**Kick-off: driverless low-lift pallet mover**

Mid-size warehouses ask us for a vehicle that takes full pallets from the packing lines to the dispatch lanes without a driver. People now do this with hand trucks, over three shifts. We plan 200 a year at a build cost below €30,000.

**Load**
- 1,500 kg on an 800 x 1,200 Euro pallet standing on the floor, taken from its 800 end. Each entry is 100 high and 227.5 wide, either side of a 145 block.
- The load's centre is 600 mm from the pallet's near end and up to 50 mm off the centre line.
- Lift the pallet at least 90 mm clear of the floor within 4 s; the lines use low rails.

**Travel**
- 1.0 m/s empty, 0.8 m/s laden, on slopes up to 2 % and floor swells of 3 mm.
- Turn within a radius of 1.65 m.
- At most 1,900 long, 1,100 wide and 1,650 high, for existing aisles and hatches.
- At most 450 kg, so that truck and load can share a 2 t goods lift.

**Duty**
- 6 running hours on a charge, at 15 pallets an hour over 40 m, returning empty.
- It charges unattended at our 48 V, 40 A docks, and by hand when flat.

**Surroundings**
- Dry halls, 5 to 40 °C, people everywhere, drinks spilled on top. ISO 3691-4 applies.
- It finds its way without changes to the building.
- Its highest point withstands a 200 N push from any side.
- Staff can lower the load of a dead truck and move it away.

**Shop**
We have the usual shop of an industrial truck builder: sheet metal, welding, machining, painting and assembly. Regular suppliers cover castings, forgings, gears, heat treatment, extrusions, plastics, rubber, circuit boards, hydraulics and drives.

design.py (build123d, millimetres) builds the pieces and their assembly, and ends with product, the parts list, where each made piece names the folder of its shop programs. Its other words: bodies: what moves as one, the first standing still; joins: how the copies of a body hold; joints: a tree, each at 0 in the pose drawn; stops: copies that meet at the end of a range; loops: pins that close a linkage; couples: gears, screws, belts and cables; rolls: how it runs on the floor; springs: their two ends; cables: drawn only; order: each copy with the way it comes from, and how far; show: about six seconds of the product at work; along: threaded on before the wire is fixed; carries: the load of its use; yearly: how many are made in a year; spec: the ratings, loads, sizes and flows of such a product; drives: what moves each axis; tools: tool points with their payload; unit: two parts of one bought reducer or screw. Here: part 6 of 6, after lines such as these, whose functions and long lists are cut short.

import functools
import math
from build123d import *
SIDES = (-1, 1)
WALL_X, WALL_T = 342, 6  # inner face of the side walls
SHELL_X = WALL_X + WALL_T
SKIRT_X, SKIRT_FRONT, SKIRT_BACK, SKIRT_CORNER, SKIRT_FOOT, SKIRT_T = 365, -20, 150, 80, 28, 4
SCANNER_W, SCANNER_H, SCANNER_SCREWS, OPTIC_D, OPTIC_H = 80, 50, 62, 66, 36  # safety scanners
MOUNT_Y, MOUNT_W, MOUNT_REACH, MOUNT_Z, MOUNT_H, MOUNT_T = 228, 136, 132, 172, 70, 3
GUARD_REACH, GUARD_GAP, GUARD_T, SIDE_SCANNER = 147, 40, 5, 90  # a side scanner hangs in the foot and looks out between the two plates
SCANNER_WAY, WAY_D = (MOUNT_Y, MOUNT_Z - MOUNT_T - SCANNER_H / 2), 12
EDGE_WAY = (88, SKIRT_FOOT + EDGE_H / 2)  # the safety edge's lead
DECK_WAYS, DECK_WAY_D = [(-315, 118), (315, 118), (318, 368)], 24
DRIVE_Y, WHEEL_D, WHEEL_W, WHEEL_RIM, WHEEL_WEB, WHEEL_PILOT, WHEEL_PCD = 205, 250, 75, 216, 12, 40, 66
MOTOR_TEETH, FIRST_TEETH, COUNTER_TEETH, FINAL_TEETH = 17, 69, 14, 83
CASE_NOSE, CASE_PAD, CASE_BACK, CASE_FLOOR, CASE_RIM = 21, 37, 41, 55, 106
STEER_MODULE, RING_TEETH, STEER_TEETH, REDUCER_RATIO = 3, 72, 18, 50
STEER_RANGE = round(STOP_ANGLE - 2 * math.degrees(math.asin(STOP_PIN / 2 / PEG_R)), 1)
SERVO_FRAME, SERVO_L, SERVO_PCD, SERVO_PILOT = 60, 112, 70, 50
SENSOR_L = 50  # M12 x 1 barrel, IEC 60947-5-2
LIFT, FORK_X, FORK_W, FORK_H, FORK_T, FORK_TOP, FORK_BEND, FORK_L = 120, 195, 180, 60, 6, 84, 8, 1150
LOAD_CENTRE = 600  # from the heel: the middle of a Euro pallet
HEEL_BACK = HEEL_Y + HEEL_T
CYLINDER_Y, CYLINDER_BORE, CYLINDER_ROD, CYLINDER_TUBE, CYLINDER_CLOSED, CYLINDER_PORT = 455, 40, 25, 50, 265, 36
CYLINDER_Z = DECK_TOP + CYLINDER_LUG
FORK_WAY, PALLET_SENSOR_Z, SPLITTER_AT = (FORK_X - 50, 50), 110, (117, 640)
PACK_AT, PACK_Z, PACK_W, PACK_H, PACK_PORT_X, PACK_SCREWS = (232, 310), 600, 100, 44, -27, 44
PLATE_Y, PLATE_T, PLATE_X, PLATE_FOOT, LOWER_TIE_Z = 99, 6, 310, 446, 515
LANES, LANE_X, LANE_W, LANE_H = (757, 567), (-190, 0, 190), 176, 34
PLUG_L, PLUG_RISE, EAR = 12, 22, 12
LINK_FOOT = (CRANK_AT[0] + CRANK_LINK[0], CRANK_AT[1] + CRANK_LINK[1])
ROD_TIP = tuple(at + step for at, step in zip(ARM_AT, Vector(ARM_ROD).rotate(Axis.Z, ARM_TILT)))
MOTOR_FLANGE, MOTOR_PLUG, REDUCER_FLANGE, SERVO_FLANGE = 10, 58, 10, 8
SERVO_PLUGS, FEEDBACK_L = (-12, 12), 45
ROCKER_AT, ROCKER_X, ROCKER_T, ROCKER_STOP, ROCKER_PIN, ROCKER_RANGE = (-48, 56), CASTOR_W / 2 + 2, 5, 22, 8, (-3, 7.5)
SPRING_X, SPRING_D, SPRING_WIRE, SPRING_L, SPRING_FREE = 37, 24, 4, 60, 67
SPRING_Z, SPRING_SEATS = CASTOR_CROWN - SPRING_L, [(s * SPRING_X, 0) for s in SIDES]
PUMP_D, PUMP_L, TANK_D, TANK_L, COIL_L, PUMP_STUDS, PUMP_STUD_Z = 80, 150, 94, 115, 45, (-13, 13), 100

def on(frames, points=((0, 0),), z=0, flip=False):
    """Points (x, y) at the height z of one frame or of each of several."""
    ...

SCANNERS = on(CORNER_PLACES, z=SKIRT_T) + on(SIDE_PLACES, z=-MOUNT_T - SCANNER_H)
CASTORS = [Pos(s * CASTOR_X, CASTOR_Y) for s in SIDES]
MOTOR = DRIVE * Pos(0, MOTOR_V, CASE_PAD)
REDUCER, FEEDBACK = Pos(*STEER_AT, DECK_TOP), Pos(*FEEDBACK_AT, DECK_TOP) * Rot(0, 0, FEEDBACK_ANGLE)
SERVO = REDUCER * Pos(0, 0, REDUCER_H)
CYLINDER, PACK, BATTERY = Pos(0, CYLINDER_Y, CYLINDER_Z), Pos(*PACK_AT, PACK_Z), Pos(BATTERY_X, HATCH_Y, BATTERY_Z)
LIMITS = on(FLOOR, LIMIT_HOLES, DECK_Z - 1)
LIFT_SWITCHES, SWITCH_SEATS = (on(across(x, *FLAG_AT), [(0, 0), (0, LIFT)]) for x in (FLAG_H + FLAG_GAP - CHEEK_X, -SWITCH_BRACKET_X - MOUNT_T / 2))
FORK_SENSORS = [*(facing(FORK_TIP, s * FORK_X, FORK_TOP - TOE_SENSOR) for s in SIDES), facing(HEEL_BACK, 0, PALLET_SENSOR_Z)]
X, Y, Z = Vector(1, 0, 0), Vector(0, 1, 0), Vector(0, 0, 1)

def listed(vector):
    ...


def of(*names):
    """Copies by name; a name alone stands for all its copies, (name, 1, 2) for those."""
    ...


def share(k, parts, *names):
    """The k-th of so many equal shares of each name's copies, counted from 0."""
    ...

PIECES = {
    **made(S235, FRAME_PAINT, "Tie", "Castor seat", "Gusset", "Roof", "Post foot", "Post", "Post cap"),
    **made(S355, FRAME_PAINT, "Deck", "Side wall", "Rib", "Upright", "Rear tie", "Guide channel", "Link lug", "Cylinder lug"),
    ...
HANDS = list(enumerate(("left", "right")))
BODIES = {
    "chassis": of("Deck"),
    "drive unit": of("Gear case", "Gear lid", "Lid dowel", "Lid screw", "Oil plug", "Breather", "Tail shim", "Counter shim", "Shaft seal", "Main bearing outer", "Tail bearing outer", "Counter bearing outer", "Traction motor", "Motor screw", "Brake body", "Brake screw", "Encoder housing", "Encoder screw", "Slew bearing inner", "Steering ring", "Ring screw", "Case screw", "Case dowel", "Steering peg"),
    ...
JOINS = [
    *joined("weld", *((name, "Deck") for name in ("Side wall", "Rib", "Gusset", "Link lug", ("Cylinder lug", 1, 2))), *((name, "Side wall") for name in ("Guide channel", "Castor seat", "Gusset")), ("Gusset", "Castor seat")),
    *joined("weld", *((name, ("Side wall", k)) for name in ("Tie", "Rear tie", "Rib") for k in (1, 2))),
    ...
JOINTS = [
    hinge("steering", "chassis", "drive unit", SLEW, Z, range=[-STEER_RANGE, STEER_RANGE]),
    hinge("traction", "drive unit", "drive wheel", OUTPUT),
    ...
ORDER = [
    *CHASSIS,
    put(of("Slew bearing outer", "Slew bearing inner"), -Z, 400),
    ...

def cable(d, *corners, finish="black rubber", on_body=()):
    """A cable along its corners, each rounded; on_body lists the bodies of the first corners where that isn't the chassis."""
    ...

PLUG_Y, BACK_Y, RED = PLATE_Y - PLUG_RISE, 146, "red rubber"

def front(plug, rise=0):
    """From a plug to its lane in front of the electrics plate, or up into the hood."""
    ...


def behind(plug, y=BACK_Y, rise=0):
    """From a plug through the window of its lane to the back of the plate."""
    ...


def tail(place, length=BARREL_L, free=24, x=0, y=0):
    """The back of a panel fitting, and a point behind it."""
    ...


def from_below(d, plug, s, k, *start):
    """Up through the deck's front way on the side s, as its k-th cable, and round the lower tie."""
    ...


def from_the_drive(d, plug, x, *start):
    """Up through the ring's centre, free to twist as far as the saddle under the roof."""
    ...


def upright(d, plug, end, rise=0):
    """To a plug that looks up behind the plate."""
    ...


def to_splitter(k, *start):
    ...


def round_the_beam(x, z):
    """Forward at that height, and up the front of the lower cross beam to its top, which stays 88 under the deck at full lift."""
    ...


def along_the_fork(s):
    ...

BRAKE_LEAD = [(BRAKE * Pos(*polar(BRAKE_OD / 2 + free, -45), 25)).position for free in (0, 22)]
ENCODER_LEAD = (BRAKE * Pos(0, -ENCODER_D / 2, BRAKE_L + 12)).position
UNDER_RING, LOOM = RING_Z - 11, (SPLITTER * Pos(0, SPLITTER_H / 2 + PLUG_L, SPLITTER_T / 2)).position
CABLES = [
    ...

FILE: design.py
    *(from_below(5, f"{hand} corner", s, 0, *((SCANNERS[k] * Pos(-SCANNER_W / 2 - free, 0, z)).position for free, z in ((0, SCANNER_H / 2), (24, SCANNER_H / 2), (24, 240)))) for (k, hand), s in zip(HANDS, SIDES)),
    *(from_below(5, f"{hand} side", s, s, *((s * x, y, SCANNER_WAY[1]) for x, y in ((SHELL_X + SIDE_SCANNER - SCANNER_W / 2, MOUNT_Y), (WALL_X - 2, MOUNT_Y), (WALL_X - 18, MOUNT_Y), (WALL_X - 18, DECK_WAYS[1][1])))) for (k, hand), s in zip(HANDS, SIDES)),
    from_below(4, "edge", -1, 1, (-SKIRT_X, *EDGE_WAY), (-324, *EDGE_WAY), (-324, EDGE_WAY[0], 300)),
    from_the_drive(11, "traction motor", 0, tuple((MOTOR * Pos(0, MOTOR_PLUG, -CASE_PAD)).position)),
    from_the_drive(4, "brake", -11, *BRAKE_LEAD, (12, DRIVE_Y - 12, UNDER_RING)),
    from_the_drive(5, "traction encoder", 11, ENCODER_LEAD, (ENCODER_LEAD.X, DRIVE_Y + 36, UNDER_RING), (12, DRIVE_Y + 14, UNDER_RING)),
    *(upright(d, plug, (SERVO * Pos(x, 0, SERVO_L + PLUG_L)).position) for d, plug, x in zip((5, 8), ("steering encoder", "steering motor"), SERVO_PLUGS)),
    upright(5, "angle", (FEEDBACK * Pos(0, 0, FEEDBACK_L + PLUG_L)).position, 8),
    upright(4, "rear limit", (LIMITS[1] * Pos(0, 0, SENSOR_L)).position, -8),
    cable(4, *tail(LIMITS[0], -SENSOR_L, -12), (0, PLUG_Y - 8, LOWER_TIE_Z - 15), (0, PLUG_Y - 8, LANES[1] - 10), *front("front limit", -10)[::-1]),
    cable(4, *behind("valve", BACK_Y - 16, 10), (PACK_AT[0], BACK_Y - 16, PACK_Z + PACK_H / 2), (PACK * Pos(0, -PACK_W / 2 - COIL_L, PACK_H / 2)).position),
    *(cable(4, *behind(plug, BACK_Y - 10), (-36, BACK_Y + 24, LANES[1] + 6 * k), (-36, 390, end[0].Z), *end[::-1]) for k, plug in enumerate(("low", "high")) for end in [tail(LIFT_SWITCHES[k], -SENSOR_L, -30)]),
    cable(7, LOOM, LOOM + Z * 36, LOOM + Z * 36 - Y * 90, (70, 400, 560), (70, 330, 520), (50, 260, LANES[1]), *behind("fork loom", BACK_Y + 10)[::-1], on_body=["fork frame"] * 2),
    to_splitter(0, *along_the_fork(-1)),
    to_splitter(1, tail(FORK_SENSORS[2], -SENSOR_L)[0], *round_the_beam(0, PALLET_SENSOR_Z)),
    to_splitter(2, *along_the_fork(1)),
]

ARM_SWING = {30: 11.8, 60: 24.2, 80: 33.1, 100: 43, LIFT: 54.5}  # the bogies stay level as the arms swing down


def lifted(height):
    return {"lift": height, **{f"{hand} bogie": ARM_SWING.get(height, 0) for _, hand in HANDS}}


product = {
    "name": "Driverless low-lift pallet mover",
    "yearly": 200,
    "pieces": PIECES,
    "bodies": BODIES,
    "joins": JOINS,
    "joints": JOINTS,
    "stops": [
        *({"joint": "lift", "at": height, "between": of("Cylinder rod", "Cylinder barrel")} for height in (0, LIFT)),
        *({"joint": "steering", "at": s * STEER_RANGE, "between": of("Steering peg", ("Stop pin", k))} for k, s in enumerate(SIDES, 1)),
        *({"joint": f"{hand} rocker", "at": angle, "between": share(k, 2, "Castor rocker", "Castor fork")} for k, hand in HANDS for angle in ROCKER_RANGE),
    ],
    "springs": [
        {"copy": copy, "from": [f"{hand} rocker", listed(place.position)], "to": [f"{hand} castor", listed(place.position + Z * SPRING_L)]}
        for k, hand in HANDS
        for copy, place in zip(share(k, 2, "Castor spring"), on(CASTORS[k], SPRING_SEATS, SPRING_Z))
    ],
    "loops": [
        {"between": ["ram", "fork frame"], "at": [0, CYLINDER_Y, CYLINDER_Z + CYLINDER_CLOSED], "axis": listed(X)},
        *({"between": [f"{hand} {a}", f"{hand} {b}"], "at": [SIDES[k] * FORK_X, *at], "axis": listed(X)} for k, hand in HANDS for a, b, at in (("link", "crank", LINK_FOOT), ("rod", "arm", ROD_TIP))),
    ],
    "couples": [
        {"follows": "countershaft", "drive": "traction", "ratio": -FINAL_TEETH / COUNTER_TEETH, "between": of("Countershaft", "Final gear")},
        {"follows": "traction rotor", "drive": "countershaft", "ratio": -FIRST_TEETH / MOTOR_TEETH, "between": of("Motor pinion", "First gear")},
        {"follows": "steering pinion", "drive": "steering", "ratio": -RING_TEETH / STEER_TEETH, "between": of("Steering pinion", "Steering ring")},
        {"follows": "steering rotor", "drive": "steering pinion", "ratio": REDUCER_RATIO, "between": of("Reducer input", "Reducer output"), "unit": True},
        {"follows": "feedback", "drive": "steering", "ratio": -RING_TEETH / STEER_TEETH, "between": of("Feedback pinion", "Steering ring")},
    ],
    "rolls": {
        "along": listed(-Y),
        "wheels": [["traction", "Drive tyre-1"], *([f"{hand} castor wheel", f"Castor tyre-{k + 1}"] for k, hand in HANDS), *([f"load roller {k}", f"Roller tyre-{k}"] for k in range(1, 5))],
        "driven_by": "traction",
    },
    "drives": [
        {"joint": "traction", "by": of("Traction motor", "Traction motor shaft"), "rated": 110, "peak": 250, "speed": 458, "brake": True},  # 1 m/s
        {"joint": "steering", "by": of("Steering motor", "Steering motor shaft"), "rated": 200, "peak": 350, "speed": 90},
        {"joint": "lift", "by": of("Cylinder barrel", "Cylinder rod"), "rated": 19500, "peak": 22000, "speed": 40},  # 155 bar, and 175 at the relief valve
    ],
    "tools": [{"on": "Fork-1", "at": [0, HEEL_BACK + LOAD_CENTRE, FORK_TOP], "payload_kg": 1500}],  # the load centre, midway between the two forks
    "carries": [{"on": of("Fork"), "newtons": 14700}],
    "spec": {"grams": 380000, "size": [1710, 990, 1490], "volts": 48, "run_hours": 6},
    "cables": CABLES,
    "order": ORDER,
    "show": [
        {"move": {"traction": -250}, "seconds": 1.2},
        *({"move": lifted(height), "seconds": 0.3, "steady": True} for height in ARM_SWING),
        {"move": {"traction": 150}, "seconds": 1.6},
        {"move": {"steering": 75}, "seconds": 0.8},
        {"move": {"steering": 0}, "seconds": 0.6},
        *({"move": lifted(height), "seconds": 0.2, "steady": True} for height in (100, 80, 60, 30, 0)),
    ],
}
